Subject: Label applicator for our label printer, left-hand version

We supply labelling stations to builders of packing machines, who fit them into their own lines. For our label printer we need a stroke applicator: it takes each printed label at the peel edge, carries it down and presses it on a passing carton. We expect to buy 400 a year. It is a mid-priced product, and a stopped line costs our customers more than a small saving would bring.

The label must first be taken 10 mm clear of the peel edge, then go down through a 200 mm stroke. Cartons vary in height and may pass up to 120 mm below the unit's lower edge. The head must notice that it has landed and return. We need 30 labels a minute. The first label is 45 x 55 mm and weighs under 1 g; other label tools may weigh up to 0.3 kg. The steady press must stay under 120 N. Some goods may not be touched, so the stroke must also be able to end at a fixed height.

The printer's side face has four M5 threads, 50 mm apart and 230 mm high, with the peel edge about 5 mm below the lower pair. It offers a 15-pin D-sub socket, 24 V at up to 15 W, SPI and a stop signal, on which the head must go up. Air is 4.5 bar in a 6 mm hose. The peel edge varies by 1.5 mm in height and in feed direction, and the head must also move up to 8 mm outward across the web.

Keep within 550 mm high, 140 mm wide, 270 mm deep and 7 kg. Operators must get it out of the printer's way by hand, still connected. The halls are dry, with cardboard dust, and covers get wiped down.

We assume you have the usual machining, sheet metal, welding, moulding, casting and electronics suppliers.

---

**What two seconds and 120 N allow**

Thirty labels a minute leave 2 s each. At 500 mm/s the long stroke takes 0.4 s each way, and a 10 mm shift at 100 mm/s takes 0.1 s each way. That is 1.0 s of motion, which leaves 1.0 s for feeding, valves and landing.

The governing steady load is the press itself, at the end of the stroke and with the label tool off centre. The moving rail, carrier, rod and heaviest tool come to about 1.4 kg, or 14 N.

**Air or a motor**

An electric axis with the same push and speed would need 90 N x 0.5 m/s = 45 W, three times what the printer gives. Air is there anyway for the vacuum, so a cylinder does the work.

A 16 mm bore gives 201 mm² x 0.45 MPa = 90 N down. With its 6 mm rod it gives 78 N up, against 14 N of weight. A 20 mm bore would press with 141 N and break the limit. The cylinder is an ISO 6432 type with 200 mm stroke, hung nose down in a milled bracket. One-way throttles that meter the exhaust set its speed.

**A rail that travels with the head**

The rod must not guide the head. A fixed rail would hang permanently down into the path of the cartons, unless the head hung on an arm as long as the stroke. The rail itself can be that arm. So the carriage is fixed and the 350 mm rail moves through it with the carrier. At full stroke the rail still stands 57 mm above the carriage.

If only the far corner of the pad lands, the lever to the rod is 64 mm and the moment 90 x 0.064 = 5.8 N m. Over the 45.5 mm carriage body that is about 130 N, against a rating of 5.9 kN.

**Ten millimetres sideways**

The shift could move the whole cylinder and rail, or only the pad. I hang a bought mini slide from a foot on the carrier, so only its table, the holder and the pad move. Its 10 mm bore gives 78.5 x 0.45 = 35 N. The price is that its two hoses must travel with the stroke.

A land on the carrier foot stands 0.1 mm above the pad holder. A hard landing closes this gap, and the rest of the shock passes into the carrier and not through the slide's small ball guide.

**Feeling the carton**

An adapter bolt on the rod slides in the carrier with 0.5 mm of float all round. A spring holds the carrier down against a washer and clip. When the pad lands, the bolt runs on 3 mm, its collar reaches an inductive switch, and the return starts.

The spring has 1 mm wire, 12 mm mean diameter and 5 coils, so about 1.1 N/mm. Fitted at 23.5 mm from 36 mm free, it gives 14 N, rising to 18 N. A rubber ring then takes the collar.

**Holding a label on air**

The pad is 49 x 60 mm with 64 holes of 1 mm. At 0.6 bar of vacuum they hold 50 mm² x 0.06 = 3 N, far more than a label weighs. Each pad is made for a label that covers all its holes. A PET film forms its face.

A blow tube, below the pad and to one side, lifts the label against it with support air. One valve changes the pad's line from the ejector to a 1.2 mm jet, so the blow pulse reaches neither the ejector nor the vacuum sensor.

**Meeting each printer's peel edge**

Three clamped settings place the head. The beam moves 2 mm each way in feed direction, the saddle moves 10 mm outward and 2 mm back, and the guide plate moves 2 mm each way in height on a setting screw. The hood is carried by the guide plate and follows.

The beam is 12 mm thick and 41 mm high at its relief. With the saddle fully out and the pad landing on its outer edge, the press bends it with 90 x 0.080 = 7.2 N m, or about 2 MPa. The pad also hangs to one side of the beam, so a landing on its far corner twists the beam with another 7.2 N m, or about 4 MPa.

**Swinging clear**

Lifting the unit off would mean unplugging it. It hangs instead on two hinge pins, 160 mm apart, and swings 90 degrees once a captive knurled screw is undone. The printer's lead crosses on the hinge axis, so it only twists.

With the head fully out and the pad landing on its far corner, the press acts about 200 mm from the hinge, which puts 90 x 200 / 160 = 113 N sideways on each pin. While the moving head rests on the carton, only about 43 N of weight holds the rest of the unit down against the cylinder's 90 N. A clip under each hinge block takes the other 47 N.

**Stopping short**

For untouched goods, a stopper clamps on the rail at any height within the stroke and lands on the guide plate through a rubber bumper. Its screw is reached through a slot in the hood. It also locks the head for transport.

**How 400 a year shapes the pieces**

Castings would need tools and would still have to be machined at every seat. The load-bearing plates, brackets and carrier are milled from aluminium 6061-T6, with related seats cut in one set-up where it matters. Pins, bolt and lock screw are turned from stainless 303.

Covers are laser-cut and folded stainless 304, 1 mm on the box and 1.5 mm on the hood, and need no paint. The hood is 65 mm wide but 108 mm deep, too deep a U to fold, so most of one wall is cut flat and welded on.

The cylinder, rail, slide, valves, ejector, sensors, fittings and chain are bought.

**Hoses, leads and power**

Three 4 mm hoses and three leads must follow the stroke. Loose loops would swing against the moving rail, so an energy chain with 20 mm pitch and 28 mm radius rises from a post behind the hood and turns over into it. The other hoses stay still.

Five 1 W coils, the sensors and the 5 V regulator draw about 7 W.

**Building and servicing it**

The side plate gets its inlet and board first, then the base plate, valves, ejector and blow tube. Beam, saddle and guide plate with rail follow, then chain, cylinder, carrier, slide and pad. Hood and covers close it, and the hinges go on last.

The hinge plate is screwed to the printer with the unit swung open. The upper speed throttle is set through a hole in the hood's roof, and the vacuum through one in the cover's back.

**Check against the brief**

- Shift and stroke: met, 10 mm and 200 mm. The last 3 mm of the stroke serve the contact signal.
- Reach: met, 130 mm below the unit against 120 mm, with the contact signal and the head set fully up.
- Rate: 1.0 s of motion in 2 s; to be tested with the printer.
- Landing and return: the collar's overlap with the switch face grows from 0.5 to 3.5 mm; the switching point is to be tested.
- Label and tool: the 49 x 60 mm pad covers 45 x 55 mm, met; speed with a 0.3 kg tool to be tested.
- Steady press: met, 90 N of push and up to 14 N of moving weight, 104 N in all against 120 N. The switch starts the return but does not limit the force, and the landing peak is to be tested.
- Fixed end of stroke: met in travel. The bumper may pass an estimated 560 N, and the hold of the clamp's one M4 screw is to be worked out and tested before release.
- Printer interface and air: met, with holes for the four M5 screws at 50 x 230 mm, the D-sub plug and a 6 mm inlet. SPI runs through the plug; the exchange is still to be tried.
- Power: met, about 7 W of 15 W.
- Settings: met, 2 mm each way for 1.5 mm and 10 mm outward for 8 mm. At the end of the feed setting, with the slide out, the pad clears the blow tube's rings sideways by only 1 mm.
- Stop signal: met while air is on, as the coils drop and the rod goes up.
- Size: met, 499 mm high with the head fully up, 125 mm wide over the plug, and 242 mm deep with the head fully out, within 550, 140 and 270 mm.
- Mass: estimated at 5.5 to 6.3 kg, inside 7 kg with the first pad. A 0.3 kg tool adds about 0.2 kg, which makes 6.5 kg at the upper estimate, still inside; to be weighed.
- Access by hand: met, ten turns and a 90 degree swing.
- Dust and wiping: to be tested.
- Running life: not shown; it has to be worked out for cylinder, slide and chain at 1800 strokes an hour.
- Cost: not costed; quotes for 400 a year are needed.

Two further points stay open. With the shut-off valve closed, the head sinks slowly unless the stopper holds it. The buyer must say whether it has to stay up without air; that would need a rod lock. A side knock above roughly 110 N at the extended pad, an estimate, can slip the height clamp until its dowels take up 0.1 mm of play, or about 1.2 mm at the pad. A closer dowel groove must cut this.

design.py (build123d, millimetres) builds the pieces and their assembly, and ends with product, the parts list, where each made piece names the folder of its shop programs. Its other words: bodies: what moves as one, the first standing still; joins: how the copies of a body hold; joints: a tree, each at 0 in the pose drawn; stops: copies that meet at the end of a range; loops: pins that close a linkage; springs: their two ends; cables: drawn only; order: each copy with the way it comes from, and how far; show: about six seconds of the product at work; stands: false if it is held, hung or bolted down; mounted: what a wall, door or bench holds; part_of: the larger machine; yearly: how many are made in a year; spec: the ratings, loads, sizes and flows of such a product; drives: what moves each axis; tools: tool points with their payload. Part 1 of 3:

FILE: design.py
"""Pneumatic stroke label applicator, left-hand build, 200 mm stroke with a 10 mm shift.

The unit hangs on the printer at +x. Its datum is the lower left front corner of the valve box.
Plates and brackets share their sizes and screw patterns from that datum; each then has its own corner as origin.
"""

import functools
import math
from itertools import accumulate
from typing import NamedTuple

from build123d import *


X, Y, Z = Vector(1, 0, 0), Vector(0, 1, 0), Vector(0, 0, 1)
PITCH = {2: 0.4, 3: 0.5, 4: 0.7, 5: 0.8, 6: 1, 9.73: 0.907, 16: 1.5}
TAP_DRILL = {2: 1.6, 3: 2.5, 4: 3.3, 5: 4.2, 6: 5, 9.73: 8.8, 16: 14.5}
CLEARANCE = {2: 2.4, 3: 3.4, 4: 4.5, 5: 5.5}
CAP_HEAD = {3: 5.5, 4: 7, 5: 8.5}
COUNTERBORE = {3: 6, 4: 8, 5: 10}
CONE_HEAD = {3: 6.72, 4: 8.96}
G18 = 9.73  # pipe thread G1/8, ISO 228
CLIPS, CLIP_THICK, CLIP_SLOT = {4: (9, 3.3), 6: (12, 5.3)}, 0.7, 0.8  # DIN 6799: outside and mouth by the groove's diameter
DOWEL_D, DOWEL_LONG, DOWEL_TIGHT, DOWEL_PLAY = 4, 10, 0.03, 0.03  # ISO 2338


class Block(NamedTuple):
    """The room that a piece or a feature takes, from the unit's datum."""

    x0: float
    x1: float
    y0: float
    y1: float
    z0: float
    z1: float

    @property
    def corner(self):
        return Vector(self.x0, self.y0, self.z0)

    @property
    def size(self):
        return Vector(self.x1, self.y1, self.z1) - self.corner


class Bore(NamedTuple):
    """A hole that starts at a face and runs along way."""

    at: Vector
    way: Vector
    d: float
    depth: float
    through: bool = False
    thread: float = 0
    pitch: float = 0
    thread_depth: float = 0
    counterbore: float = 0
    sink: float = 0
    countersink: float = 0
    reamed: bool = False


def drilled(d, way, spots, depth, through=False, **more):
    return [Bore(Vector(spot), way, d, depth, through, **more) for spot in spots]


def tapped(size, way, spots, thread_depth, depth=0, through=False):
    depth = depth or thread_depth + math.ceil(4 * PITCH[size]) / 2
    return drilled(TAP_DRILL[size], way, spots, depth, through, thread=size, pitch=PITCH[size], thread_depth=thread_depth)


class Fixing(NamedTuple):
    """A set of like screws: where their heads seat and which way they point."""

    standard: str
    size: int
    length: int
    way: Vector
    seats: list

    def on(self, face):
        """Where the screws cross a face, given by its coordinate along their axis."""
        sign = sum(self.way)
        return [Vector(seat) + self.way * (sign * face - self.way.dot(Vector(seat))) for seat in self.seats]

    def past(self, face):
        """How far a face lies beyond the seat."""
        return sum(self.way) * face - self.way.dot(Vector(self.seats[0]))

    def clearance(self, near, far):
        head = {}
        if self.past(near) < -0.01:
            head = dict(counterbore=COUNTERBORE[self.size], sink=-self.past(near))
        elif self.standard == "ISO10642" and self.past(near) < 0.01:
            head = dict(countersink=CONE_HEAD[self.size])
        return drilled(CLEARANCE[self.size], self.way, self.on(near), abs(far - near), True, **head)

    def threads(self, near, far=None):
        if far is not None:
            return tapped(self.size, self.way, self.on(near), abs(far - near), abs(far - near), True)
        return tapped(self.size, self.way, self.on(near), math.ceil(2 * (self.length - self.past(near) + 1.5 * PITCH[self.size])) / 2)


# ---------------------------------------------------------------- travels
STROKE = 200
SHIFT = 10
CONTACT_TRAVEL = 3
SWING = 90

# ---------------------------------------------------------------- valve box
SHEET, SHEET_BEND = 1, 1.5
SEAM = 0.2
BOX = Block(0, 92, 0, 80, 0, 274)
BOX_LIP, BOX_ROOF, BOX_LEDGE = 10, 11, 16  # return flange in front, strip on top, and its width under the top cover
BASE = Block(7, BOX.x1 + 1.5, 0, 8, 0, 308)
FACE = Block(BOX_LIP + 0.5, 71.8, 0, 1.2, 33, 105)
FACE_CORNER = 3.5
SIDE = Block(84, BOX.x1, BASE.y1, BOX.y1 - SHEET, 0, 372)
SIDE_SHOULDER, SIDE_EAR = 332, 50  # height at the front, and where the ear for the inlet begins
DECK = Block(BOX_ROOF + SEAM, SIDE.x0 - SEAM, BASE.y1, 35, BOX.z1 - 8, BOX.z1)
POST = Block(12, 43, 26, DECK.y1, DECK.z1, 340)
CAP = Block(POST.x0, DECK.x1, DECK.y1 + SEAM, BOX.y1, BOX.z1 + SEAM, 307)  # raised top cover
CAP_NOTCH = Block(18, 45, CAP.y0, 54, CAP.z0, CAP.z1)  # way for the hoses
LEAD_WAY = SIDE._replace(y0=42, y1=66, z0=164, z1=176)  # for the printer's lead
INLET_AT = Vector(SIDE.x1, 66, 359)
HOSE_WAY_AT, HOSE_WAY = Vector(68, BASE.y0, 248), 16
SHUTOFF_AT = Vector(19.5, BASE.y1 + 8.5, 294)
SHUTOFF_TOP, SHUTOFF_OUTLET = 19, 32  # its ports above and below the knob
NIPPLE_HEX, NIPPLE_GAP, ELBOW_HEX = 6, 2.5, 10.5
ELBOW_AT = SHUTOFF_AT + Z * (SHUTOFF_TOP + NIPPLE_HEX + NIPPLE_GAP)
ELBOW_RISE, ELBOW_REACH = 28, 17
ELBOW_WAY = Y.rotate(Axis.Z, 20)

# ---------------------------------------------------------------- hinges and lock
HINGE_WIDE, HINGE_LONG, HINGE_HIGH, HINGE_HEEL = 10, 55, 14, 22
HINGE_FREE = 0.5  # each knuckle clears the other plate, so the lock bush alone stops the unit
HINGE_AT = Vector(SIDE.x1 + HINGE_WIDE / 2, 88, 0)
HINGE_LEVELS = (94, 254)  # tops of the printer's blocks
BLOCK_LEVELS = [z - HINGE_HIGH / 2 for z in HINGE_LEVELS]
HINGE_SCREWS, HINGE_DOWELS = (24, 40), (14, 50)
PIN_D, PIN_LONG, PIN_FLANGE_D, PIN_FLANGE = 5, 12, 9, 1
ARM_LEVELS = [z + PIN_FLANGE + HINGE_HIGH / 2 for z in HINGE_LEVELS]
PIN_OUT, PIN_TIP, PIN_TAPER = 20, 4, 14  # the tapered tip finds the eye under the unit's weight
PIN_TIGHT, PIN_PLAY = 0.03, 0.06
PIN_CLIP, PIN_LIFT = 4, 0.15  # a clip under each block holds the unit down against the press
PIN_CLIP_Z = -HINGE_HIGH - PIN_LIFT - CLIP_THICK
MOUNT = Block(SIDE.x1 + HINGE_WIDE, SIDE.x1 + HINGE_WIDE + 8, 6, HINGE_AT.Y + HINGE_HEEL, 60, SIDE_SHOULDER)
MOUNT_WINDOW = MOUNT._replace(y0=22, y1=96, z0=138, z1=230)
PLUG_AT = Vector(MOUNT.x1 - 3, 62, 120)  # sunk in the hinge plate, it docks in the socket in the printer's face
PLUG_POSTS = 33.3  # D-sub of 15 pins, IEC 60807-3
PLUG_FLANGE, PLUG_BACK, PLUG_HALF = 0.9, 13, 13
LOCK_AT = Vector(SIDE.x0, 20, 320)
LOCK_THREAD, LOCK_THREAD_LONG, LOCK_SHANK = 5, 8, 19
LOCK_WAIST_D, LOCK_CATCH = 3.8, 2.5  # the waist turns freely in three threads of the side plate, which keep the screw captive
LOCK_NECK_D, LOCK_NECK, LOCK_HEAD_D, LOCK_HEAD = 10, 10, 20, 8
BUSH_D, BUSH_SPIGOT, BUSH_TIGHT, BUSH_THREAD_DEPTH = 14, 10, 0.04, 13
BUSH_MOUTH_D, BUSH_MOUTH = 6, 3.5

# ---------------------------------------------------------------- valves, ejector and board
MANIFOLD = Block(9, 81, BASE.y1, 46, 100, 150)
SUPPLY_X = 21.5
VACUUM_X, SHIFT_X, STROKE_X, BLOW_X = STATIONS = (32, 44, 56, 68)
PORT_Z, PORT_PITCH = 125, 7  # the pressure port, and the step to the working and exhaust ports
PORT_D, BLOW_JET = 3, 1.2  # the jet meters the blow air, and the pulse's length sets its effect
GALLERY_Y, UPPER_Y, LOWER_Y = 38, 27, 15
VALVE_HIGH, VALVE_SEAT, VALVE_ENDS = 24, 16, (-27, 43)
VALVE_SCREWS = ((3, 19.5), (-3, -19.5))
EJECTOR_AT = Vector(37, BASE.y1, 18)
EJECTOR_HIGH, EJECTOR_THICK, EJECTOR_LONG = 35, 14, 52
EJECTOR_AXIS, EJECTOR_TEE, EJECTOR_SIDE = 17, 26, 12  # the nozzle's height, and the place and reach of the two vacuum ports
EJECTOR_INLET = EJECTOR_AT + Vector(0, EJECTOR_LONG, EJECTOR_AXIS)
NEEDLE_HOLE = 8  # in the cover's back, over the vacuum throttle
STANDOFF = 6
BOARD_LONG, BOARD_WIDE, BOARD_THICK, BOARD_HOLE = 104, 40, 1.6, 3.2
BOARD_PLANE = Plane((SIDE.x0 - STANDOFF, 38, 184), Z, -X)
BOARD_HOLES = [(u, v) for u in (4, BOARD_LONG - 4) for v in (4, BOARD_WIDE - 4)]
SOCKET_PITCH, SOCKET_HIGH = 2.5, 10
VALVE_SOCKETS = [(u, v) for u in (21, 12) for v in (12, 28)]  # vacuum, shift, stroke, blow
SWITCH_SOCKETS = [(83, 9), (92, 9), (92, 20), (92, 31)]  # top, contact, slide out, slide back
PRINTER_SOCKET = (50, 5.5)
PRESSURE_SOCKET, VACUUM_SENSOR = (83, 20), (80, 32)
SENSOR_HIGH = 10
PRESSURE_AT, PRESSURE_LONG = Vector(SUPPLY_X, MANIFOLD.y1, PORT_Z), 18

# ---------------------------------------------------------------- blow tube
HOLDER = Block(72.2, 108, 0, 20, 0, 45)
HOLDER_NOSE, HOLDER_NECK = 16, 96  # height of the nose, and x of the upright above it
TUBE_AT = Vector(98.5, HOLDER.y0, 14.5)
TUBE_D, TUBE_BORE, TUBE_PLAY, TUBE_OUT, TUBE_IN = 6, 3, 0.04, 89, 10
SEAL_ROOM = 1.2  # the O-ring at the tube's foot
JET_D, JETS, JET_LEAN = 1, (49.5, 56.5, 63, 70.5, 78), 30
RING_D, RING_LONG = 8, 7.5
RINGS = (45.5, 59, 66.5, 74)
END_RING = TUBE_OUT - RING_LONG
COLLAR_D, COLLAR_LONG = 13, 5
THROTTLE_AXIS, THROTTLE_OUT = 8, 19
SUPPORT_WAY_AT = Vector(SIDE.x1, HOLDER.y1 + THROTTLE_AXIS, TUBE_AT.Z)  # for the blow tube's hose

# ---------------------------------------------------------------- cross support
GUIDE = Block(-6, 52, -4, 0, 138, 196)
GUIDE_LIP = Block(GUIDE.x0, GUIDE.x1, -14, GUIDE.y0, GUIDE.z0, 149)
BEAM = Block(-4, 8, -99, GUIDE.y0, GUIDE_LIP.z1, 193)
BEAM_FOOT = Block(BEAM.x0, 47, -13, BEAM.y1, BEAM.z0, BEAM.z1)
BEAM_RELIEF = (-68, -16, 3)  # from, to, depth
BEAM_BEVEL, BEAM_NOSE = 1.5, 5
BEAM_PLAY, HEIGHT_PLAY = 2, 2  # the head is set so far each way: to the peel edge, and in height
CROSS_SETTING = (-10, 2)  # and along the beam, to the middle of the label
THIN_WASHER = 1  # ISO 7089, M5
MAST = Block(18.5, 35.5, -86, -44.5, 137, 232)  # guide plate
MAST_SEAT = Block(MAST.x1, 37, MAST.y0, MAST.y1, MAST.z0, 187)  # for the carriage
MAST_RIB = MAST_SEAT._replace(x0=MAST_SEAT.x1, x1=38.5, y1=-84)  # squares the carriage and the cylinder bracket
MAST_LUG = Block(6, MAST.x0, -69, -55, 209, 214)
SADDLE = Block(2, MAST.x0, -92, -49, 168, 204)
SKIRT = Block(BEAM.x1, 13, SADDLE.y0, -23, 152, SADDLE.z0)  # slotted for the beam's two bolts
LEG = Block(BEAM.x1, SADDLE.x1, -63, SADDLE.y1, 136, SADDLE.z0)  # to the lower clamp screw
SADDLE_ROOF_Y, SADDLE_EAR_X, SADDLE_EAR_Z = -72, 14.5, 189
SADDLE_SLOPE = (-86, 184)  # where the slanted front meets the top and the front
SADDLE_BEVEL = 5
DOWEL_OUT, DOWEL_Y, DOWEL_LEVELS = 2.5, -69.5, (173, 199)
DOWEL_GROOVE = SADDLE._replace(x0=SADDLE.x1 - 3, y0=DOWEL_Y - DOWEL_D / 2 - 0.05, y1=DOWEL_Y + DOWEL_D / 2 + 0.05)

# ---------------------------------------------------------------- main cylinder, ISO 6432, bore 16
ROD_X, ROD_Y = 67, -86
BRACKET = Block(MAST.x0, 53, -98, MAST.y0, MAST.z0, 202)
BRACKET_TOP_X, BRACKET_FOOT_X = 40, 46
BRACKET_BEVEL = 1
BRACKET_LIP = MAST_RIB._replace(x0=MAST_RIB.x1, x1=MAST_RIB.x1 + 3, y1=MAST_RIB.y1 - 0.5)
RING_R = 12
RING = Block(57, ROD_X + RING_R, BRACKET.y0, ROD_Y + RING_R, 171, 179)
CYLINDER_AT = Vector(ROD_X, ROD_Y, RING.z1)
BORE, BARREL_D, CAP_D, CAP_LONG = 16, 17.3, 20, 12
NOSE_D, NOSE_LONG, ROD_D, ROD_OUT, ROD_THREAD = 16, 17, 6, 22, 16
CYLINDER_LONG = STROKE + 56
NUT_FLATS, NUT_HIGH = 24, 8  # ISO 4035, M16 x 1.5
NUT_SEAT_D = 29
RISER_AT, RISER_LONG = CYLINDER_AT + Z * CYLINDER_LONG, 45  # brings the upper throttle to the hood's hole
TOP_SWITCH_Z = 404
TOP_SWITCH = Block(-2.5, 2.5, BARREL_D / 2 - 1, BARREL_D / 2 + 6, -12, 12)  # from the cylinder's axis
BAND_WIDE, BAND_THICK = 6, 0.5

# ---------------------------------------------------------------- rail, carrier and contact mechanism
RAIL = Block(42.5, 51, -76, -52, 102, 452)
RAIL_Y = (RAIL.y0 + RAIL.y1) / 2
RAIL_HOLE, RAIL_PITCH, RAIL_EXTRA = 11, 40, 25  # it is ordered with one more hole, for the carrier
CARRIAGE_Z, CARRIAGE_LONG, CARRIAGE_WIDE, CARRIAGE_HOLES = 165, 59.5, 40, 28
BUFFER_D, BUFFER_BORE, BUFFER_HIGH = 20, 13.6, 4
CARRIER = Block(RAIL.x1, 77, -98, -39, RAIL.z0, 144.5)
CARRIER_FRONT_X, CARRIER_CORNER, CARRIER_BLEND = 56, 6, 7.5
RAIL_SHOULDER = 1.5  # squares the carrier on the rail
TOWER = Block(60, 74, -74, -60, CARRIER.z1, 154)  # carries the contact switch
SWITCH_AT, SWITCH_GAP = Vector(ROD_X, TOWER.y1, 149.5), 1
BOLT_AT = CYLINDER_AT - Z * ROD_OUT
BOLT_COLLAR_D, BOLT_COLLAR, BOLT_NECK_D, BOLT_NECK = 20, 5.5, 10, 23
BOLT_D, BOLT_LONG = 8, 59
BOLT_FLOAT = 0.5  # all round: the rail guides the carrier, and the rod only pushes and pulls
SWITCH_IN = SWITCH_AT.Y - ROD_Y - BOLT_COLLAR_D / 2 - SWITCH_GAP
BOLT_CLIP, WASHER_THICK = 6, 1.6  # DIN 6799, ISO 7089
SPRING_WIRE, SPRING_D, SPRING_COILS, SPRING_FREE, SPRING_SEAT = 1, 13, 5, 36, 128
SPRING_FITTED = BOLT_AT.Z - BOLT_COLLAR - SPRING_SEAT
FOOT = Block(27, CARRIER_FRONT_X, -106, -51, 93, CARRIER.z0)
FOOT_WEB = Block(52, FOOT.x1, FOOT.y0, -85, FOOT.z1, 120)
FOOT_HEEL = Block(FOOT.x1, 72, -76, FOOT.y1, FOOT.z0, FOOT.z1)
BUMPER_WIDE, BUMPER_LONG, BUMPER_HIGH, BUMPER_CORNER = 12, 18, 6, 1
STOPPER_Z = MAST.z1 + STROKE + BUMPER_HIGH + 0.5
STOPPER = Block(22, 60, -83, -45, STOPPER_Z, STOPPER_Z + 14)  # parked above the stroke
STOPPER_RELIEF = (55, -74)  # where the corner that passes the cylinder meets the front and the side
BUMPER_AT = Vector(STOPPER.x0 + BUMPER_WIDE / 2 + 1, RAIL_Y, STOPPER.z0 - BUMPER_HIGH)  # it lands on the guide plate's top

# ---------------------------------------------------------------- short slide and pad
SLIDE = Block(8.5, 51, -97, -49, 78.5, FOOT.z0)
SLIDE_PORTS = (-90, -72)
SLIDE_AXIS_Z = (SLIDE.z0 + SLIDE.z1) / 2
SLIDE_END = Block(SLIDE.x1 + SHIFT + 1, 69, -90, -54, 75, 84)
GROOVE_D, GROOVE_MOUTH, GROOVE_SUNK = 3, 1.8, 1.5  # in the slide's back, for its end switches
SLIDE_SWITCHES, SLIDE_SWITCH_LONG = [Vector(28 + SHIFT, SLIDE.y1, 90.5), Vector(28, SLIDE.y1, 86.5)], 15  # out and back
THROTTLE_LEAN = Z.rotate(Axis.X, -20)
PAD = Block(42.5, 91.5, -92, -32, 65, 69.5)  # it clears the blow tube's rings at every setting
PAD_CORNER = 1.5
LID = PAD._replace(z0=PAD.z1, z1=PAD.z1 + 4)  # pad top plate
CHAMBER = Block(47, 87, -83, -41, PAD.z1 - 1.5, PAD.z1)
SUCTION_D, SUCTION_PITCH, SUCTION_ROWS = 1, 5, 8  # a pad is made for one label, which covers all its holes
SUCTION_AT = CHAMBER.corner + CHAMBER.size / 2
FOIL_THICK = 0.25
HANGER = Block(SLIDE_END.x1, 75, PAD.y0, PAD.y1, LID.z1, 91)  # pad holder
HANGER_LIP = HANGER._replace(x0=SLIDE_END.x0, x1=HANGER.x0, z0=SLIDE_END.z1 + 0.2)
HANGER_LEDGE = HANGER_LIP._replace(z0=HANGER.z0, z1=SLIDE_END.z0)  # takes the press up into the slide's table
LAND = FOOT_HEEL._replace(x0=SLIDE.x1, y0=FOOT_WEB.y1, z0=HANGER.z1 + 0.1)  # backs the holder, so a hard landing goes past the slide's guide
ELBOW_AXIS, ELBOW_OUT = 8.5, 15  # the pad's push-in elbow
PAD_PORT_AT = Vector(56, -43.5, LID.z1)
PAD_LANDS = (PAD.y0 + 4.5, PAD.y1 - 4.5)  # all screws stand outside the vacuum chamber

# ---------------------------------------------------------------- hood
HOOD_SHEET, HOOD_BEND = 1.5, 1.5
HOOD = Block(MAST.x0 - HOOD_SHEET, 82, -122, -14, 215, 495)
HOOD_HOLE = 18
HOOD_WALL = HOOD._replace(x0=HOOD.x1 - HOOD_SHEET, y0=-90)  # the U is too deep for the brake, so this wall is welded on
LUG = Block(MAST.x1, HOOD_WALL.x0, MAST.y0, -26.5, 219, 231)  # the hood stands on the guide plate alone and follows every setting
LUG_FOOT = LUG._replace(x1=RAIL.x0 - 1, y1=MAST.y1)
LUG_NECK = LUG._replace(y0=RAIL.y1 + 1.5, y1=MAST.y1)  # between the rail and the chain
LUG_HEAD = LUG._replace(x0=LUG.x1 - 8, y0=-68.5)
KEY_SLOT = 6  # the stopper is set through it

# ---------------------------------------------------------------- energy chain
LINK_PITCH, LINK_WIDE, LINK_INSIDE, LINK_HIGH, LINK_PIN = 20, 22.5, 16, 15, 4
LINK_LEANS = (0, 0, 0, 2, 15, 18, 33, 63, 103, 139, 168) + (180,) * 13  # from the upright, toward the front
ARCH = 11  # links that roll; the others hang straight on the carrier
END_FLOOR, END_THICK, END_LONG, END_SCREW, END_SPAN = 8, 3, 28, 22.5, 8
CHAIN_AT = Vector(32.25, POST.y1 + END_FLOOR, 344)
LINK_WAYS = [Z.rotate(Axis.X, lean) for lean in LINK_LEANS]
LINK_PINS = list(accumulate((way * LINK_PITCH for way in LINK_WAYS), initial=CHAIN_AT))
ANCHOR = Block(CHAIN_AT.X + LINK_WIDE / 2, CARRIER.x0, -51, -27, 106, 181)  # chain bracket
ANCHOR_ARM = Block(23, ANCHOR.x0, ANCHOR.y0, -43, 118, 129)  # its top clears the carriage as the returning carrier runs on into the buffer
TIE_AT, TIE_WAY, TIE_D = Vector(4, -50, 119), Vector(-0.4, -0.55, -0.75), 8.6  # where the three hoses are tied together
ANCHOR_NECK = -42  # its upper part passes behind the carriage
SHELF = ANCHOR_ARM._replace(y0=LINK_PINS[-1].Y + END_FLOOR, y1=LINK_PINS[-1].Y + END_FLOOR + 6, z0=160, z1=ANCHOR.z1)  # for the chain's head

# ---------------------------------------------------------------- screws
SIDE_MIDDLE = (SIDE.x0 + SIDE.x1) / 2
BASE_FIX = Fixing("ISO10642", 4, 16, Y, [(SIDE_MIDDLE, BASE.y0, z) for z in (60, 130, 245, 290)])
DECK_FIX = Fixing("ISO10642", 4, 16, Y, [(x, BASE.y0, (DECK.z0 + DECK.z1) / 2) for x in (45, 75)])
POST_FIX = Fixing("ISO4762", 4, 16, Z, [(x, (POST.y0 + POST.y1) / 2, DECK.z0) for x in (20, 36)])
MANIFOLD_FIX = Fixing("ISO4762", 4, 45, -Y, [(MANIFOLD.x0 + 4, MANIFOLD.y1, MANIFOLD.z1 - 4.5), (MANIFOLD.x1 - 4, MANIFOLD.y1, MANIFOLD.z0 + 4.5)])
VALVE_FIX = Fixing("ISO7045", 2, 20, -Y, [(x + u, MANIFOLD.y1 + VALVE_SEAT, PORT_Z + v) for x in STATIONS for u, v in VALVE_SCREWS])
EJECTOR_FIX = Fixing("ISO4762", 3, 20, -Y, [(46.5, BASE.y1 + EJECTOR_THICK, z) for z in (22.5, 48)])
SHUTOFF_FIX = Fixing("ISO4762", 3, 20, -Y, [(12, BASE.y1 + 13, z) for z in (284, 302.5)])
FACE_FIX = Fixing("ISO7380", 3, 6, Y, [(x, FACE.y0, 61) for x in (18, 64)])
COVER_FIX = Fixing("ISO7380", 3, 8, -Y, [(SIDE_MIDDLE, BOX.y1, z) for z in (20, 140, 235)])
CAP_FIX = COVER_FIX._replace(seats=[(SIDE_MIDDLE, CAP.y1, 290)])
CAP_SIDE_FIX = Fixing("ISO7380", 3, 6, X, [(CAP.x0, 70, 295)])
CAP_POST_FIX = Fixing("standoff", 3, 6, X, CAP_SIDE_FIX.on(SIDE.x0))
BOARD_FIX = Fixing("ISO7045", 3, 5, X, [BOARD_PLANE.from_local_coords((u, v, BOARD_THICK)) for u, v in BOARD_HOLES])
BOARD_POST_FIX = Fixing("standoff", 3, 6, X, BOARD_FIX.on(SIDE.x0))
PLUG_FIX = Fixing("ISO7380", 3, 6, -X, [PLUG_AT + Vector(PLUG_FLANGE, side * PLUG_POSTS / 2, 0) for side in (-1, 1)])
HINGE_SINK = 4.5
UNIT_HINGE_FIX = Fixing("ISO4762", 4, 12, -X, [(MOUNT.x0 - HINGE_SINK, HINGE_AT.Y - y, z) for z in ARM_LEVELS for y in HINGE_SCREWS])
MOUNT_HINGE_FIX = Fixing("ISO4762", 4, 12, X, [(SIDE.x1 + HINGE_SINK, HINGE_AT.Y - y, z) for z in BLOCK_LEVELS for y in HINGE_SCREWS])
ARM_DOWELS = [Vector(SIDE.x1, HINGE_AT.Y - y, z) for z in ARM_LEVELS for y in HINGE_DOWELS]
BLOCK_DOWELS = [Vector(MOUNT.x0, HINGE_AT.Y - y, z) for z in BLOCK_LEVELS for y in HINGE_DOWELS]
HOLDER_LOW_FIX = Fixing("ISO4762", 4, 16, -X, [(HOLDER.x1 - 6, 14, 6)])
HOLDER_HIGH_FIX = Fixing("ISO4762", 4, 10, -X, [(HOLDER_NECK, 14, 38)])
TUBE_FIX = Fixing("ISO4026", 4, 6, -X, [TUBE_AT + Vector((TUBE_D - TUBE_PLAY) / 2 + 6, 4.5, 0)])
TUBE_PLUG_FIX = Fixing("ISO4762", 4, 5, Y, [TUBE_AT - Y * TUBE_OUT])
GUIDE_FIX = Fixing("ISO10642", 4, 10, Y, [(16, GUIDE.y0, 186), (44, GUIDE.y0, 157)])
BEAM_FIX = Fixing("ISO4017", 5, 20, Y, [(x, BEAM_FOOT.y0 - THIN_WASHER, 171) for x in (22, 38)])
SADDLE_FIX = Fixing("ISO4017", 5, 12, -X, [(SKIRT.x1 + THIN_WASHER, y, 159) for y in (-81, -39)])  # a spanner reaches them from below
CLAMP_FIX = Fixing("ISO4762", 5, 16, X, [(SADDLE_EAR_X - THIN_WASHER, y, z) for y, z in ((-80.5, 197.5), ((LEG.y0 + LEG.y1) / 2, 143.5))])
# It runs in the guide plate's lug and stands on the saddle, so a turn lifts the head by a pitch; the nut locks it.
SETTING_FIX = Fixing("ISO4762", 5, 12, -Z, [(12, (MAST_LUG.y0 + MAST_LUG.y1) / 2, MAST_LUG.z1 + HEIGHT_PLAY)])
CARRIAGE_FIX = Fixing("ISO4762", 3, 16, X, [(MAST_SEAT.x1 - 13, RAIL_Y + u * CARRIAGE_HOLES / 2, CARRIAGE_Z + v * CARRIAGE_HOLES / 2) for u in (-1,
    1) for v in (-1, 1)])
BRACKET_FIX = Fixing("ISO4762", 4, 16, Y, [(25, BRACKET.y0 + 4.4, z) for z in (144, 186.5)])
RAIL_FIX = Fixing("ISO4762", 4, 25, -X, [(CARRIER.x1 - 7, RAIL_Y, RAIL.z0 + RAIL_HOLE + z) for z in (0, RAIL_EXTRA)])
STOPPER_FIX = Fixing("ISO4762", 4, 10, -X, [(RAIL.x1 + 10, RAIL_Y + 7, (STOPPER.z0 + STOPPER.z1) / 2)])
FOOT_FIX = Fixing("ISO4762", 4, 12, Z, [(66, y, FOOT.z0 + 4.4) for y in (-70.5, -57.5)])
SLIDE_FIX = Fixing("ISO4762", 3, 16, Z, [(x, y, SLIDE.z0 + 3) for x in (37, 46) for y in (-85, -55)])
HANGER_FIX = Fixing("ISO4762", 3, 12, -X, [(HANGER.x1, y, 79.5) for y in (-82, -62)])
LID_FIX = Fixing("ISO10642", 3, 10, Z, [((HANGER.x0 + HANGER.x1) / 2, y, LID.z0) for y in PAD_LANDS])
PAD_FIX = Fixing("ISO10642", 3, 8, -Z, [(x, y, LID.z1) for x in (PAD.x0 + 5, PAD.x1 - 5) for y in PAD_LANDS])
ANCHOR_FIX = RAIL_FIX._replace(seats=[(RAIL_FIX.seats[0][0], -45.5, z) for z in (112, 125)])
CHAIN_FOOT_FIX = Fixing("ISO10642", 3, 8, -Y, [(CHAIN_AT.X + side * END_SPAN / 2, POST.y1 + END_THICK, CHAIN_AT.Z - END_SCREW) for side in (-1, 1)])
CHAIN_HEAD_FIX = CHAIN_FOOT_FIX._replace(way=Y, seats=[(x, SHELF.y0 - END_THICK, LINK_PINS[-1].Z - END_SCREW) for x, _, _ in CHAIN_FOOT_FIX.seats])
HOOD_LEFT_FIX = Fixing("ISO7380", 4, 8, X, [(HOOD.x0, -73, 222)])
LUG_Z = (LUG.z0 + LUG.z1) / 2
HOOD_RIGHT_FIX = Fixing("ISO7380", 4, 8, -X, [(HOOD.x1, y, LUG_Z) for y in (LUG_HEAD.y0 + 6, LUG_HEAD.y1 - 6)])
LUG_FIX = Fixing("ISO4762", 4, 16, X, [(MAST.x0 + 6.5, y, LUG_Z) for y in (-80.5, -57)])

# ---------------------------------------------------------------- features
SKETCH_PLANES = {"x": Plane.YZ.offset, "y": lambda y: Plane.XZ.offset(-y), "z": Plane.XY.offset}
UP = (Align.CENTER, Align.CENTER, Align.MIN)


def block(room, mode=Mode.ADD):
    with Locations(room.corner):
        Box(*room.size, align=Align.MIN, mode=mode)


def outline(corners):
    """A face through corners (u, v) or (u, v, radius)."""
    with BuildSketch(mode=Mode.PRIVATE) as sketch:
        with BuildLine():
            Polyline([corner[:2] for corner in corners], close=True)
        make_face()
        for u, v, radius in (corner for corner in corners if len(corner) == 3 and corner[2]):
            fillet(sketch.vertices().sort_by_distance((u, v, 0))[0], radius)
    return sketch.sketch


def rectangle(u0, u1, v0, v1, radius=0):
    return [(u0, v0, radius), (u1, v0, radius), (u1, v1, radius), (u0, v1, radius)]


def prism(axis, start, end, shape, mode=Mode.ADD):
    """Extrudes an outline, or a sketch, in the two other coordinates from start to end along the axis."""
    face = outline(shape) if isinstance(shape, list) else shape
    extrude(SKETCH_PLANES[axis](start) * face, amount=end - start, dir={"x": X, "y": Y, "z": Z}[axis], mode=mode)


def slot(u, v, long, wide, angle=0):
    with BuildSketch(mode=Mode.PRIVATE) as sketch:
        with Locations((u, v)):
            SlotCenterToCenter(long, wide, rotation=angle)
    return sketch.sketch


def facing(at, way, toward=None):
    """The place whose z points along way, and whose x points toward."""
    return Plane(origin=at, x_dir=toward, z_dir=way).location


def rod(at, way, d, long, mode=Mode.ADD):
    with Locations(facing(at, way)):
        Cylinder(d / 2, long, align=UP, mode=mode)


def hexagon(flats, z0, z1, mode=Mode.ADD):
    corner = flats / math.sqrt(3)
    prism("z", z0, z1, [(corner * math.cos(k * math.pi / 3), corner * math.sin(k * math.pi / 3)) for k in range(6)], mode)


def turned(profile, mode=Mode.ADD):
    """Revolves a half section of (radius, z) corners about z."""
    revolve(Plane.XZ * outline(profile), Axis.Z, mode=mode)


def drill(bores):
    for bore in bores:
        rod(bore.at, bore.way, bore.d, bore.depth, Mode.SUBTRACT)
        if bore.thread:
            rod(bore.at, bore.way, bore.thread, bore.thread_depth, Mode.SUBTRACT)
        if bore.counterbore:
            rod(bore.at, bore.way, bore.counterbore, bore.sink, Mode.SUBTRACT)
        if bore.countersink:
            with Locations(facing(bore.at, bore.way)):
                Cone(bore.countersink / 2, bore.d / 2, (bore.countersink - bore.d) / 2, align=UP, mode=Mode.SUBTRACT)


def from_corner(part, room):
    """The piece with the corner of its room as origin."""
    with BuildPart() as piece:
        with Locations(-room.corner):
            add(part)
    return piece.part


# ---------------------------------------------------------------- valve box
BASE_HOLES = [
    *(bore for fix in (BASE_FIX, DECK_FIX) for bore in fix.clearance(BASE.y0, BASE.y1)),
    *(bore for fix in (GUIDE_FIX, BEAM_FIX) for bore in fix.threads(BASE.y0, BASE.y1)),
    *(bore for fix in (SHUTOFF_FIX, EJECTOR_FIX, MANIFOLD_FIX) for bore in fix.threads(BASE.y1, BASE.y0)),
    *FACE_FIX.threads(FACE.y1, BASE.y1),
    *drilled(HOSE_WAY, Y, [HOSE_WAY_AT], BASE.size.Y, True),
]


def make_base_plate():
    notch_x, notch_z = HOLDER.x0 - 0.2, HOLDER.z1 + 0.2
    rebate_x, rebate_z = BOX_LIP + SEAM, BOX.z1 + 2.5
    with BuildPart() as plate:
        prism("y", BASE.y0, BASE.y1, [(BASE.x0, BASE.z0), (notch_x, BASE.z0), (notch_x, notch_z, 4), (BASE.x1, notch_z), (BASE.x1, BASE.z1, 2),
            (BASE.x0, BASE.z1, 2)])
        # rebate for the cover's lip, and recess for the face plate
        prism("y", BASE.y0, FACE.y1, rectangle(BOX.x0, rebate_x, BASE.z0 - 5, rebate_z, 3.5), Mode.SUBTRACT)
        prism("y", BASE.y0, FACE.y1, [(BOX.x0, FACE.z0 - 0.2), (notch_x + 4, FACE.z0 - 0.2), (notch_x + 4, notch_z + 4, 3.5), (notch_x, notch_z + 4),
            (notch_x, FACE.z1 + 0.2, FACE_CORNER), (BOX.x0, FACE.z1 + 0.2)], Mode.SUBTRACT)
        drill(BASE_HOLES)
    return from_corner(plate.part, BASE)


def make_face_plate():
    with BuildPart() as plate:
        prism("y", FACE.y0, FACE.y1, [(FACE.x0, FACE.z0, 1), (FACE.x1, FACE.z0, 1), (FACE.x1, FACE.z1, FACE_CORNER), (FACE.x0, FACE.z1, 1)])
        drill(FACE_FIX.clearance(FACE.y0, FACE.y1))
    return from_corner(plate.part, FACE)


SIDE_HOLES = [
    *BASE_FIX.threads(SIDE.y0),
    *COVER_FIX.threads(SIDE.y1),
    *CAP_FIX.threads(SIDE.y1),
    *(bore for fix in (UNIT_HINGE_FIX, HOLDER_LOW_FIX, HOLDER_HIGH_FIX) for bore in fix.threads(SIDE.x1, SIDE.x0)),
    *(bore for fix in (BOARD_POST_FIX, CAP_POST_FIX) for bore in fix.threads(SIDE.x0, SIDE.x1)),
    *drilled(DOWEL_D - DOWEL_TIGHT, -X, ARM_DOWELS, SIDE.size.X, True, reamed=True),
    *drilled(CLEARANCE[LOCK_THREAD], -X, [LOCK_AT + X * SIDE.size.X], SIDE.size.X - LOCK_CATCH),
    *tapped(LOCK_THREAD, X, [LOCK_AT], LOCK_CATCH, LOCK_CATCH, True),
    *drilled(12.2, -X, [INLET_AT, SUPPORT_WAY_AT], SIDE.size.X, True),
]


def make_side_plate():
    with BuildPart() as plate:
        prism("x", SIDE.x0, SIDE.x1, [(SIDE.y0, SIDE.z0), (SIDE.y1, SIDE.z0), (SIDE.y1, SIDE.z1, 8), (SIDE_EAR, SIDE.z1, 8),
            (SIDE_EAR, SIDE_SHOULDER, 8), (SIDE.y0, SIDE_SHOULDER, 8)])
        prism("x", SIDE.x0, SIDE.x1, rectangle(*LEAD_WAY[2:], 4), Mode.SUBTRACT)
        drill(SIDE_HOLES)
    return from_corner(plate.part, SIDE)


DECK_HOLES = [*DECK_FIX.threads(DECK.y0), *POST_FIX.clearance(DECK.z0, DECK.z1), *drilled(12.5, -Z, [(SHUTOFF_AT.X, SHUTOFF_AT.Y, DECK.z1)], DECK.size.Z, True)]


def make_deck():
    with BuildPart() as deck:
        block(DECK)
        drill(DECK_HOLES)
    return from_corner(deck.part, DECK)


POST_HOLES = [*POST_FIX.threads(POST.z0), *tapped(3, -Y, CHAIN_FOOT_FIX.on(POST.y1), 6, 7.2)]


def make_chain_post():
    with BuildPart() as post:
        prism("y", POST.y0, POST.y1, [(POST.x0, POST.z0), (POST.x1, POST.z0), (POST.x1, POST.z1, 2), (POST.x0, POST.z1, 2)])
        drill(POST_HOLES)
    return from_corner(post.part, POST)


def bend_section(u, v, du, dv, thick, radius):
    """A quarter ring in the corner (u, v) of a sheet, whose legs run toward du and dv."""
    reach = thick + radius
    with BuildSketch(mode=Mode.PRIVATE) as sketch:
        with Locations((u + du * reach, v + dv * reach)):
            Circle(reach)
            Circle(radius, mode=Mode.SUBTRACT)
        with Locations((u + du * reach / 2, v + dv * reach / 2)):
            Rectangle(reach, reach, mode=Mode.INTERSECT)
    return sketch.sketch


BEND_OUT = SHEET + SHEET_BEND  # outside radius of the covers' bends
BOX_NOTCH = (BASE.x0 - SEAM, BASE.y1 + SEAM)  # top and bottom flanges clear the base plate


def make_valve_cover():
    x, y0, y1, z0, z1 = BOX.x0 + BEND_OUT, BOX.y0 + BEND_OUT, BOX.y1 - BEND_OUT, BOX.z0 + BEND_OUT, BOX.z1 - BEND_OUT
    with BuildPart() as cover:
        block(Block(BOX.x0, BOX.x0 + SHEET, y0, y1, z0, z1))
        for y, way, reach in ((BOX.y0, 1, BOX_LIP), (BOX.y1, -1, BOX.x1)):  # lip and back wall
            prism("z", z0, z1, bend_section(BOX.x0, y, 1, way, SHEET, SHEET_BEND))
            prism("y", y, y + way * SHEET, rectangle(x, reach, BOX.z0 + SHEET + SEAM, BOX.z1 - SHEET - SEAM))
        for z, way, reach in ((BOX.z0, 1, DECK.x1), (BOX.z1, -1, BOX_ROOF)):  # floor and roof strip
            prism("y", y0, y1, bend_section(BOX.x0, z, 1, way, SHEET, SHEET_BEND))
            prism("z", z, z + way * SHEET, [(x, y0), (BOX_NOTCH[0], y0), BOX_NOTCH, (reach, BOX_NOTCH[1]), (reach, y1), (x, y1)])
        block(Block(BOX_ROOF, BOX_LEDGE, CAP.y0 + SEAM, y1, BOX.z1 - SHEET, BOX.z1))  # backs the top cover's wall
        drill(COVER_FIX.clearance(BOX.y1, BOX.y1 - SHEET))
        drill(drilled(NEEDLE_HOLE, -Y, [(EJECTOR_INLET.X, BOX.y1, EJECTOR_INLET.Z)], SHEET, True))
    return from_corner(cover.part, BOX)


def make_top_cover():
    x, y0, y1, z = CAP.x0 + BEND_OUT, CAP.y0 + BEND_OUT, CAP.y1 - BEND_OUT, CAP.z1 - BEND_OUT
    with BuildPart() as cover:
        prism("z", CAP.z1 - SHEET, CAP.z1, [(x, CAP.y0), (CAP_NOTCH.x0, CAP.y0), (CAP_NOTCH.x0, CAP_NOTCH.y1, 3), (CAP_NOTCH.x1, CAP_NOTCH.y1, 3),
            (CAP_NOTCH.x1, y0), (CAP.x1, y0), (CAP.x1, y1), (x, y1)])
        prism("y", CAP.y0, y1, bend_section(CAP.x0, CAP.z1, 1, -1, SHEET, SHEET_BEND))  # left wall
        block(Block(CAP.x0, CAP.x0 + SHEET, CAP.y0, y1, CAP.z0, z))
        prism("x", CAP_NOTCH.x1, CAP.x1, bend_section(CAP.y0, CAP.z1, 1, -1, SHEET, SHEET_BEND))  # front wall
        block(Block(CAP_NOTCH.x1, CAP.x1, CAP.y0, CAP.y0 + SHEET, CAP.z0, z))
        prism("x", x, CAP.x1, bend_section(CAP.y1, CAP.z1, -1, -1, SHEET, SHEET_BEND))  # back wall, which laps the side plate
        prism("y", CAP.y1 - SHEET, CAP.y1, [(x, CAP.z0), (BOX.x1, CAP.z0), (BOX.x1, z - 4), (CAP.x1, z - 4), (CAP.x1, z), (x, z)])
        drill(CAP_FIX.clearance(CAP.y1, CAP.y1 - SHEET) + CAP_SIDE_FIX.clearance(CAP.x0, CAP.x0 + SHEET))
    return from_corner(cover.part, CAP)


def valve_port(x, step, level, d=PORT_D):
    return drilled(d, -Y, [(x, MANIFOLD.y1, PORT_Z + step * PORT_PITCH)], MANIFOLD.y1 - level + 1)


def outlet(x, y, face, step):
    """An M5 port in the top or bottom face, drilled on to a valve's working port."""
    way, long = (Z if face == MANIFOLD.z0 else -Z), abs(face - PORT_Z - step * PORT_PITCH) + 1
    return tapped(5, way, [(x, y, face)], 6, long)


GALLERY_MIDDLE = (SHIFT_X + STROKE_X) / 2
MANIFOLD_HOLES = [
    # pressure gallery from both ends, and the two exhaust galleries, which end short of the blow valve
    *tapped(5, X, [(MANIFOLD.x0, GALLERY_Y, PORT_Z)], 5, GALLERY_MIDDLE - MANIFOLD.x0 + 1),
    *tapped(5, -X, [(MANIFOLD.x1, GALLERY_Y, PORT_Z)], 5, MANIFOLD.x1 - GALLERY_MIDDLE + 1),
    *tapped(5, X, [(MANIFOLD.x0, GALLERY_Y, PORT_Z + step * PORT_PITCH) for step in (-2, 2)], 5, STROKE_X - MANIFOLD.x0 + 2),
    # supply; the pressure sensor's tapping joins it to the gallery
    *tapped(G18, -Z, [(SUPPLY_X, UPPER_Y, MANIFOLD.z1)], 8),
    *drilled(5, -Z, [(SUPPLY_X, UPPER_Y, MANIFOLD.z1)], MANIFOLD.z1 - PORT_Z + 3),
    *tapped(5, -Y, [PRESSURE_AT], 5, MANIFOLD.y1 - UPPER_Y),
    *(bore for x in (VACUUM_X, SHIFT_X, STROKE_X) for step in (-2, 0, 2) for bore in valve_port(x, step, GALLERY_Y)),
    # both sides of the two cylinders leave at the top
    *(bore for x in (SHIFT_X, STROKE_X) for step, y in ((1, UPPER_Y), (-1, LOWER_Y)) for bore in valve_port(x, step, y) + outlet(x, y, MANIFOLD.z1, step)),
    # The pad's line leaves at the top. At rest the blow valve joins it to the ejector's, which leaves at the bottom;
    # switched, it shuts off the ejector and the vacuum sensor, and joins it to the jet.
    *valve_port(BLOW_X, 0, GALLERY_Y, BLOW_JET),
    *valve_port(BLOW_X, -1, UPPER_Y),
    *outlet(BLOW_X, UPPER_Y, MANIFOLD.z1, -1),
    *valve_port(BLOW_X, -2, LOWER_Y),
    *outlet(BLOW_X, LOWER_Y, MANIFOLD.z0, -2),
    # support air and ejector air leave at the bottom
    *(bore for step, y in ((1, LOWER_Y), (-1, UPPER_Y)) for bore in valve_port(VACUUM_X, step, y) + outlet(VACUUM_X, y, MANIFOLD.z0, step)),
    *VALVE_FIX.threads(MANIFOLD.y1),
    *MANIFOLD_FIX.clearance(MANIFOLD.y1, MANIFOLD.y0),
]


def make_valve_block():
    with BuildPart() as manifold:
        block(MANIFOLD)
        drill(MANIFOLD_HOLES)
    return from_corner(manifold.part, MANIFOLD)


def make_control_board():
    with BuildPart() as board:
        with BuildSketch():
            Rectangle(BOARD_LONG, BOARD_WIDE, align=Align.MIN)
            with Locations(BOARD_HOLES):
                Circle(BOARD_HOLE / 2, mode=Mode.SUBTRACT)
        extrude(amount=BOARD_THICK)
    return board.part


# ---------------------------------------------------------------- hinges and lock
MOUNT_HOLES = [
    *MOUNT_HINGE_FIX.threads(MOUNT.x0, MOUNT.x1),
    *drilled(DOWEL_D - DOWEL_TIGHT, X, BLOCK_DOWELS, MOUNT.size.X, True, reamed=True),
    *drilled(BUSH_SPIGOT, -X, [(MOUNT.x1, LOCK_AT.Y, LOCK_AT.Z)], MOUNT.size.X, True, reamed=True),
    *PLUG_FIX.threads(PLUG_AT.X, MOUNT.x0),
    *drilled(CLEARANCE[5], X, [(MOUNT.x0, y, z) for y in (20, 70) for z in (70, 300)], MOUNT.size.X, True, counterbore=COUNTERBORE[5], sink=5),  # M5 into the printer
]


def make_hinge_plate():
    with BuildPart() as plate:
        prism("x", MOUNT.x0, MOUNT.x1, rectangle(*MOUNT[2:], 4))
        prism("x", MOUNT.x0, MOUNT.x1, rectangle(*MOUNT_WINDOW[2:], 8), Mode.SUBTRACT)
        for x, long, high in ((MOUNT.x0, PLUG_HALF + 0.5, 5.5), (PLUG_AT.X, 21, 8)):  # the plug's window, and the recess for its flange
            prism("x", x, MOUNT.x1, rectangle(PLUG_AT.Y - long, PLUG_AT.Y + long, PLUG_AT.Z - high, PLUG_AT.Z + high, 3.2), Mode.SUBTRACT)
        drill(MOUNT_HOLES)
    return from_corner(plate.part, MOUNT)


KNUCKLE_FACE, KNUCKLE_THICK = HINGE_WIDE / 2 - HINGE_FREE, HINGE_WIDE - HINGE_FREE
HINGE_HOLES = [
    *drilled(PIN_D, -Z, [(0, 0, HINGE_HIGH / 2)], HINGE_HIGH, True, reamed=True),
    *drilled(CLEARANCE[4], -X, [(KNUCKLE_FACE, -y, 0) for y in HINGE_SCREWS], KNUCKLE_THICK, True, counterbore=COUNTERBORE[4], sink=HINGE_SINK - HINGE_FREE),
    *drilled(DOWEL_D + DOWEL_PLAY, -X, [(KNUCKLE_FACE, -y, 0) for y in HINGE_DOWELS], KNUCKLE_THICK, True, reamed=True),
]


@functools.cache
def make_hinge_block():
    half = HINGE_WIDE / 2
    with BuildPart() as knuckle:
        prism("z", -HINGE_HIGH / 2, HINGE_HIGH / 2, [(-half, -HINGE_LONG), (KNUCKLE_FACE, -HINGE_LONG), (KNUCKLE_FACE, half, half), (-half, half)])
        drill(HINGE_HOLES)
    return knuckle.part


@functools.cache
def make_hinge_arm():  # its heel meets the hinge plate and stops the swing
    half = HINGE_WIDE / 2
    with BuildPart() as arm:
        prism("z", -HINGE_HIGH / 2, HINGE_HIGH / 2, [(-half, -HINGE_LONG), (KNUCKLE_FACE, -HINGE_LONG), (KNUCKLE_FACE, half, half), (-HINGE_HEEL, half, 1),
            (-HINGE_HEEL, -half, 4), (-half, -half, 2.8)])
        drill(HINGE_HOLES)
    return arm.part


def stepped(steps, start, end, bore=0, taper=45):
    """The half section of a turned piece from its steps (diameter, z from, z to), with both ends chamfered, the first at the taper."""
    (first_d, low, _), (last_d, _, high) = steps[0], steps[-1]
    flank = [(d / 2, z) for d, *levels in steps for z in levels]
    drop = round(start * math.tan(math.radians(taper)), 2)
    return [(bore / 2, low), (first_d / 2 - drop, low), (first_d / 2, low + start), *flank[1:-1], (last_d / 2, high - end), (last_d / 2 - end, high),
        (bore / 2, high)]


PIN_SECTION = stepped([(PIN_D - PIN_PLAY, -PIN_OUT, 0), (PIN_FLANGE_D, 0, PIN_FLANGE), (PIN_D + PIN_TIGHT, PIN_FLANGE, PIN_FLANGE + PIN_LONG)],
    PIN_TIP, 0.5, taper=PIN_TAPER)
PIN_GROOVE = (PIN_CLIP_Z, PIN_CLIP_Z + CLIP_SLOT)


@functools.cache
def make_hinge_pin():
    with BuildPart() as pin:
        turned(PIN_SECTION)
        turned(rectangle(PIN_CLIP / 2, PIN_D, *PIN_GROOVE), Mode.SUBTRACT)
    return pin.part


LOCK_SECTION = stepped([(LOCK_THREAD, -LOCK_SHANK, 0), (LOCK_NECK_D, 0, LOCK_NECK), (LOCK_HEAD_D, LOCK_NECK, LOCK_NECK + LOCK_HEAD)], 0.6, 0.5)
LOCK_WAIST = LOCK_SHANK - LOCK_THREAD_LONG


def make_lock_screw():  # knurled head
    with BuildPart() as lock:
        turned(LOCK_SECTION)
        turned(rectangle(LOCK_WAIST_D / 2, LOCK_THREAD, -LOCK_WAIST, 0), Mode.SUBTRACT)
    return lock.part


BUSH_LONG = HINGE_WIDE + MOUNT.size.X - 0.5
BUSH_SECTION = stepped([(BUSH_D, 0, HINGE_WIDE), (BUSH_SPIGOT + BUSH_TIGHT, HINGE_WIDE, BUSH_LONG)], 0.5, 0.5)
BUSH_HOLES = [*tapped(LOCK_THREAD, Z, [(0, 0, 0)], BUSH_THREAD_DEPTH, BUSH_LONG, True), *drilled(BUSH_MOUTH_D, Z, [(0, 0, 0)], BUSH_MOUTH)]


def make_lock_bush():
    with BuildPart() as bush:
        turned(BUSH_SECTION)
        drill(BUSH_HOLES)
    return bush.part


# ---------------------------------------------------------------- blow tube
HOLDER_HOLES = [
    *drilled(TUBE_D, Y, [TUBE_AT], TUBE_IN + SEAL_ROOM, reamed=True),
    *tapped(5, -Y, [TUBE_AT + Y * HOLDER.size.Y], 5, 6.5),
    *drilled(2.5, -Y, [TUBE_AT + Y * HOLDER.size.Y], HOLDER.size.Y - TUBE_IN),  # leaves the O-ring its seat
    *tapped(4, -X, TUBE_FIX.on(HOLDER.x1), HOLDER.x1 - TUBE_AT.X - 0.5, HOLDER.x1 - TUBE_AT.X + 0.6),
    *HOLDER_LOW_FIX.clearance(HOLDER.x1, SIDE.x1),
    *HOLDER_HIGH_FIX.clearance(HOLDER_NECK, SIDE.x1),
]


def make_tube_holder():
    slope_top = HOLDER_NOSE + HOLDER.x1 - HOLDER_NECK + 1
    with BuildPart() as holder:
        prism("y", HOLDER.y0, HOLDER.y1, [(HOLDER.x0, HOLDER.z0), (HOLDER.x1, HOLDER.z0, 1), (HOLDER.x1, HOLDER_NOSE + 2, 3),
            (HOLDER_NECK, slope_top + 1, 5.5), (HOLDER_NECK, HOLDER.z1), (HOLDER.x0, HOLDER.z1, 4.2)])
        block(HOLDER._replace(x1=SIDE.x1, y0=BASE.y1), Mode.SUBTRACT)  # it sits on the side plate's corner
        drill(HOLDER_HOLES)
    return from_corner(holder.part, HOLDER)


JET_HOLES = drilled(JET_D, -X, [(TUBE_D / 2, 0, z) for z in JETS], (TUBE_D - TUBE_BORE) / 2 + 0.5)
TUBE_PLUG_HOLES = tapped(4, -Z, [(0, 0, TUBE_OUT)], 6.5)
TUBE_SECTION = stepped([(TUBE_D - TUBE_PLAY, -TUBE_IN, 0), (TUBE_D, 0, TUBE_OUT)], 0.3, 0.3, TUBE_BORE)


def make_blow_tube():
    with BuildPart() as tube:
        turned(TUBE_SECTION)
        drill(TUBE_PLUG_HOLES + JET_HOLES)
    return tube.part


RING_BORE, RING_CHAMFER = 5.9, 0.3  # a hand pushes them along the tube; the plug's head keeps them on

def sleeve_section(d, long):
    return stepped([(d, 0, long)], RING_CHAMFER, RING_CHAMFER, RING_BORE)


def sleeve(d, long):
    with BuildPart() as ring:
        turned(sleeve_section(d, long))
    return ring.part


@functools.cache
def make_tube_ring():  # covers a jet outside the label
    return sleeve(RING_D, RING_LONG)


def make_tube_collar():
    return sleeve(COLLAR_D, COLLAR_LONG)


# ---------------------------------------------------------------- cross support
GUIDE_HOLES = [*GUIDE_FIX.clearance(GUIDE.y0, GUIDE.y1), *BEAM_FIX.clearance(GUIDE.y0, GUIDE.y1)]


def make_beam_guide():
    with BuildPart() as guide:
        block(GUIDE)
        block(GUIDE_LIP)
        chamfer(guide.edges().filter_by(Axis.X).group_by(Axis.Y)[0].sort_by(Axis.Z)[0], BEAM_BEVEL)
        drill(GUIDE_HOLES)
    return from_corner(guide.part, GUIDE)


BEAM_HOLES = SADDLE_FIX.threads(BEAM.x1)


def make_cross_beam():
    start, end, depth = BEAM_RELIEF
    with BuildPart() as beam:
        prism("z", BEAM.z0, BEAM.z1, [(BEAM.x0, BEAM.y0, BEAM_BEVEL), (BEAM.x1, BEAM.y0, BEAM_BEVEL), (BEAM.x1, BEAM_FOOT.y0, 7.5),
            (BEAM_FOOT.x1, BEAM_FOOT.y0), (BEAM_FOOT.x1, BEAM.y1), (BEAM.x0, BEAM.y1)])
        prism("x", BEAM.x0, BEAM_FOOT.x1, [(start, BEAM.z0), (start + 6, BEAM.z0 + depth, 7.5), (end - 6, BEAM.z0 + depth, 7.5), (end, BEAM.z0)], Mode.SUBTRACT)
        prism("x", BEAM.x0, BEAM.x1, [(BEAM.y0, BEAM.z0), (BEAM.y0 + BEAM_NOSE, BEAM.z0), (BEAM.y0, BEAM.z0 + BEAM_NOSE)], Mode.SUBTRACT)
        prism("y", BEAM.y0, BEAM.y1, [(BEAM.x0, BEAM.z1), (BEAM.x0 + BEAM_BEVEL, BEAM.z1), (BEAM.x0, BEAM.z1 - BEAM_BEVEL)], Mode.SUBTRACT)
        for x, _, z in BEAM_FIX.seats:  # sets the pad to the peel edge
            prism("y", BEAM_FOOT.y0, BEAM.y1, slot(x, z, 2 * BEAM_PLAY, CLEARANCE[5]), Mode.SUBTRACT)
        drill(BEAM_HOLES)
    return from_corner(beam.part, BEAM)


def make_saddle():
    slope_y, slope_z = SADDLE_SLOPE
    forward, back = CROSS_SETTING
    with BuildPart() as saddle:
        prism("x", BEAM.x1, SADDLE.x1, [(SADDLE.y0, SADDLE.z0), (LEG.y0, LEG.z1, 3.2), (LEG.y0, LEG.z0, 4), (LEG.y1, LEG.z0, 4), (SADDLE.y1, SADDLE.z1),
            (slope_y - 1, SADDLE.z1, 3), (SADDLE.y0, slope_z, 3)])
        prism("x", SKIRT.x0, SKIRT.x1, [(SKIRT.y0, SKIRT.z0, 3), (SKIRT.y1, SKIRT.z0, 3), (SKIRT.y1, SKIRT.z1, 3), (SADDLE.y1, SKIRT.z1, 5.5),
            (SADDLE.y1, slope_z), (SKIRT.y0, SKIRT.z1)])
        prism("y", SADDLE_ROOF_Y, SADDLE.y1, [(SADDLE.x0, BEAM.z1), (BEAM.x1, BEAM.z1), (BEAM.x1, SADDLE.z1), (SADDLE.x0 + SADDLE_BEVEL, SADDLE.z1),
            (SADDLE.x0, SADDLE.z1 - SADDLE_BEVEL)])
        # the two ears for the clamp screws
        prism("x", BEAM.x1, SADDLE_EAR_X, rectangle(SADDLE.y0 - 5, SADDLE_ROOF_Y, SADDLE_EAR_Z, SADDLE.z1 + 5, 3.5), Mode.SUBTRACT)
        block(LEG._replace(x1=SADDLE_EAR_X, z1=SKIRT.z0), Mode.SUBTRACT)
        for _, y, z in CLAMP_FIX.seats:  # sets the height
            prism("x", SADDLE_EAR_X, SADDLE.x1, slot(y, z, 2 * HEIGHT_PLAY, CLEARANCE[5], 90), Mode.SUBTRACT)
        for _, y, z in SADDLE_FIX.seats:  # sets the head across the web
            prism("x", SKIRT.x0, SKIRT.x1, slot(y - (forward + back) / 2, z, back - forward, CLEARANCE[5]), Mode.SUBTRACT)
        block(DOWEL_GROOVE, Mode.SUBTRACT)
    return from_corner(saddle.part, SADDLE)


DOWEL_SEATS = [Vector(MAST.x0, DOWEL_Y, z) for z in DOWEL_LEVELS]
MAST_HOLES = [
    *CARRIAGE_FIX.clearance(MAST.x0, MAST_SEAT.x1),
    *LUG_FIX.clearance(MAST.x0, MAST.x1),
    *CLAMP_FIX.threads(MAST.x0),
    *HOOD_LEFT_FIX.threads(MAST.x0),
    *drilled(DOWEL_D - DOWEL_TIGHT, X, DOWEL_SEATS, MAST_SEAT.x1 - MAST.x0, True, reamed=True),
    *BRACKET_FIX.threads(MAST.y0),
    *SETTING_FIX.threads(MAST_LUG.z1, MAST_LUG.z0),
]


def make_guide_plate():
    with BuildPart() as mast:
        for room in (MAST, MAST_SEAT, MAST_RIB, MAST_LUG):
            block(room)
        drill(MAST_HOLES)
    return from_corner(mast.part, MAST)


BRACKET_HOLES = [*BRACKET_FIX.clearance(BRACKET.y0, BRACKET.y1), *drilled(NOSE_D + 0.2, -Z, [CYLINDER_AT], RING.size.Z, True)]


def make_cylinder_bracket():
    with BuildPart() as bracket:
        prism("y", BRACKET.y0, BRACKET.y1, [(BRACKET.x0, BRACKET.z0, 1), (BRACKET_FOOT_X, BRACKET.z0, 1), (BRACKET.x1, RING.z0, 4.2),
            (ROD_X, RING.z0), (ROD_X, RING.z1), (BRACKET.x1, RING.z1, 4.2), (BRACKET_TOP_X, BRACKET.z1, 1), (BRACKET.x0, BRACKET.z1, 1)])
        prism("z", RING.z0, RING.z1, [(RING.x0, RING.y0), (RING.x1, RING.y0, RING_R - 0.5), (RING.x1, RING.y1, RING_R - 0.5), (RING.x0, RING.y1, 6)])
        block(BRACKET_LIP)
        prism("z", BRACKET.z0, BRACKET.z1, [(BRACKET.x0, BRACKET.y0), (BRACKET.x0 + BRACKET_BEVEL, BRACKET.y0), (BRACKET.x0, BRACKET.y0 + BRACKET_BEVEL)],
            Mode.SUBTRACT)
        rod((ROD_X, ROD_Y, RING.z0), -Z, NUT_SEAT_D, NUT_HIGH, Mode.SUBTRACT)
        drill(BRACKET_HOLES)
    return from_corner(bracket.part, BRACKET)


HOOD_OUT = HOOD_SHEET + HOOD_BEND


def make_hood():
    x0, x1, y, z = HOOD.x0 + HOOD_OUT, HOOD.x1 - HOOD_OUT, HOOD.y0 + HOOD_OUT, HOOD.z1 - HOOD_OUT
    with BuildPart() as hood:
        block(Block(x0, x1, HOOD.y0, HOOD.y0 + HOOD_SHEET, HOOD.z0, z))
        for x, way, back, corner in ((HOOD.x0, 1, HOOD.y1, 2), (HOOD.x1, -1, HOOD_WALL.y0, 0)):  # side walls
            prism("z", HOOD.z0, z, bend_section(x, HOOD.y0, way, 1, HOOD_SHEET, HOOD_BEND))
            prism("x", x, x + way * HOOD_SHEET, [(y, HOOD.z0), (back, HOOD.z0, corner), (back, HOOD.z1), (y, HOOD.z1)])
        prism("x", x0, x1, bend_section(HOOD.y0, HOOD.z1, 1, -1, HOOD_SHEET, HOOD_BEND))  # roof
        prism("z", HOOD.z1 - HOOD_SHEET, HOOD.z1, rectangle(HOOD.x0 + HOOD_SHEET + SEAM, HOOD.x1 - HOOD_SHEET - SEAM, y, HOOD.y1))
        drill(drilled(HOOD_HOLE, -Z, [(ROD_X, ROD_Y, HOOD.z1)], HOOD_SHEET, True))
        drill(HOOD_LEFT_FIX.clearance(HOOD.x0, HOOD.x0 + HOOD_SHEET))
    return from_corner(hood.part, HOOD)
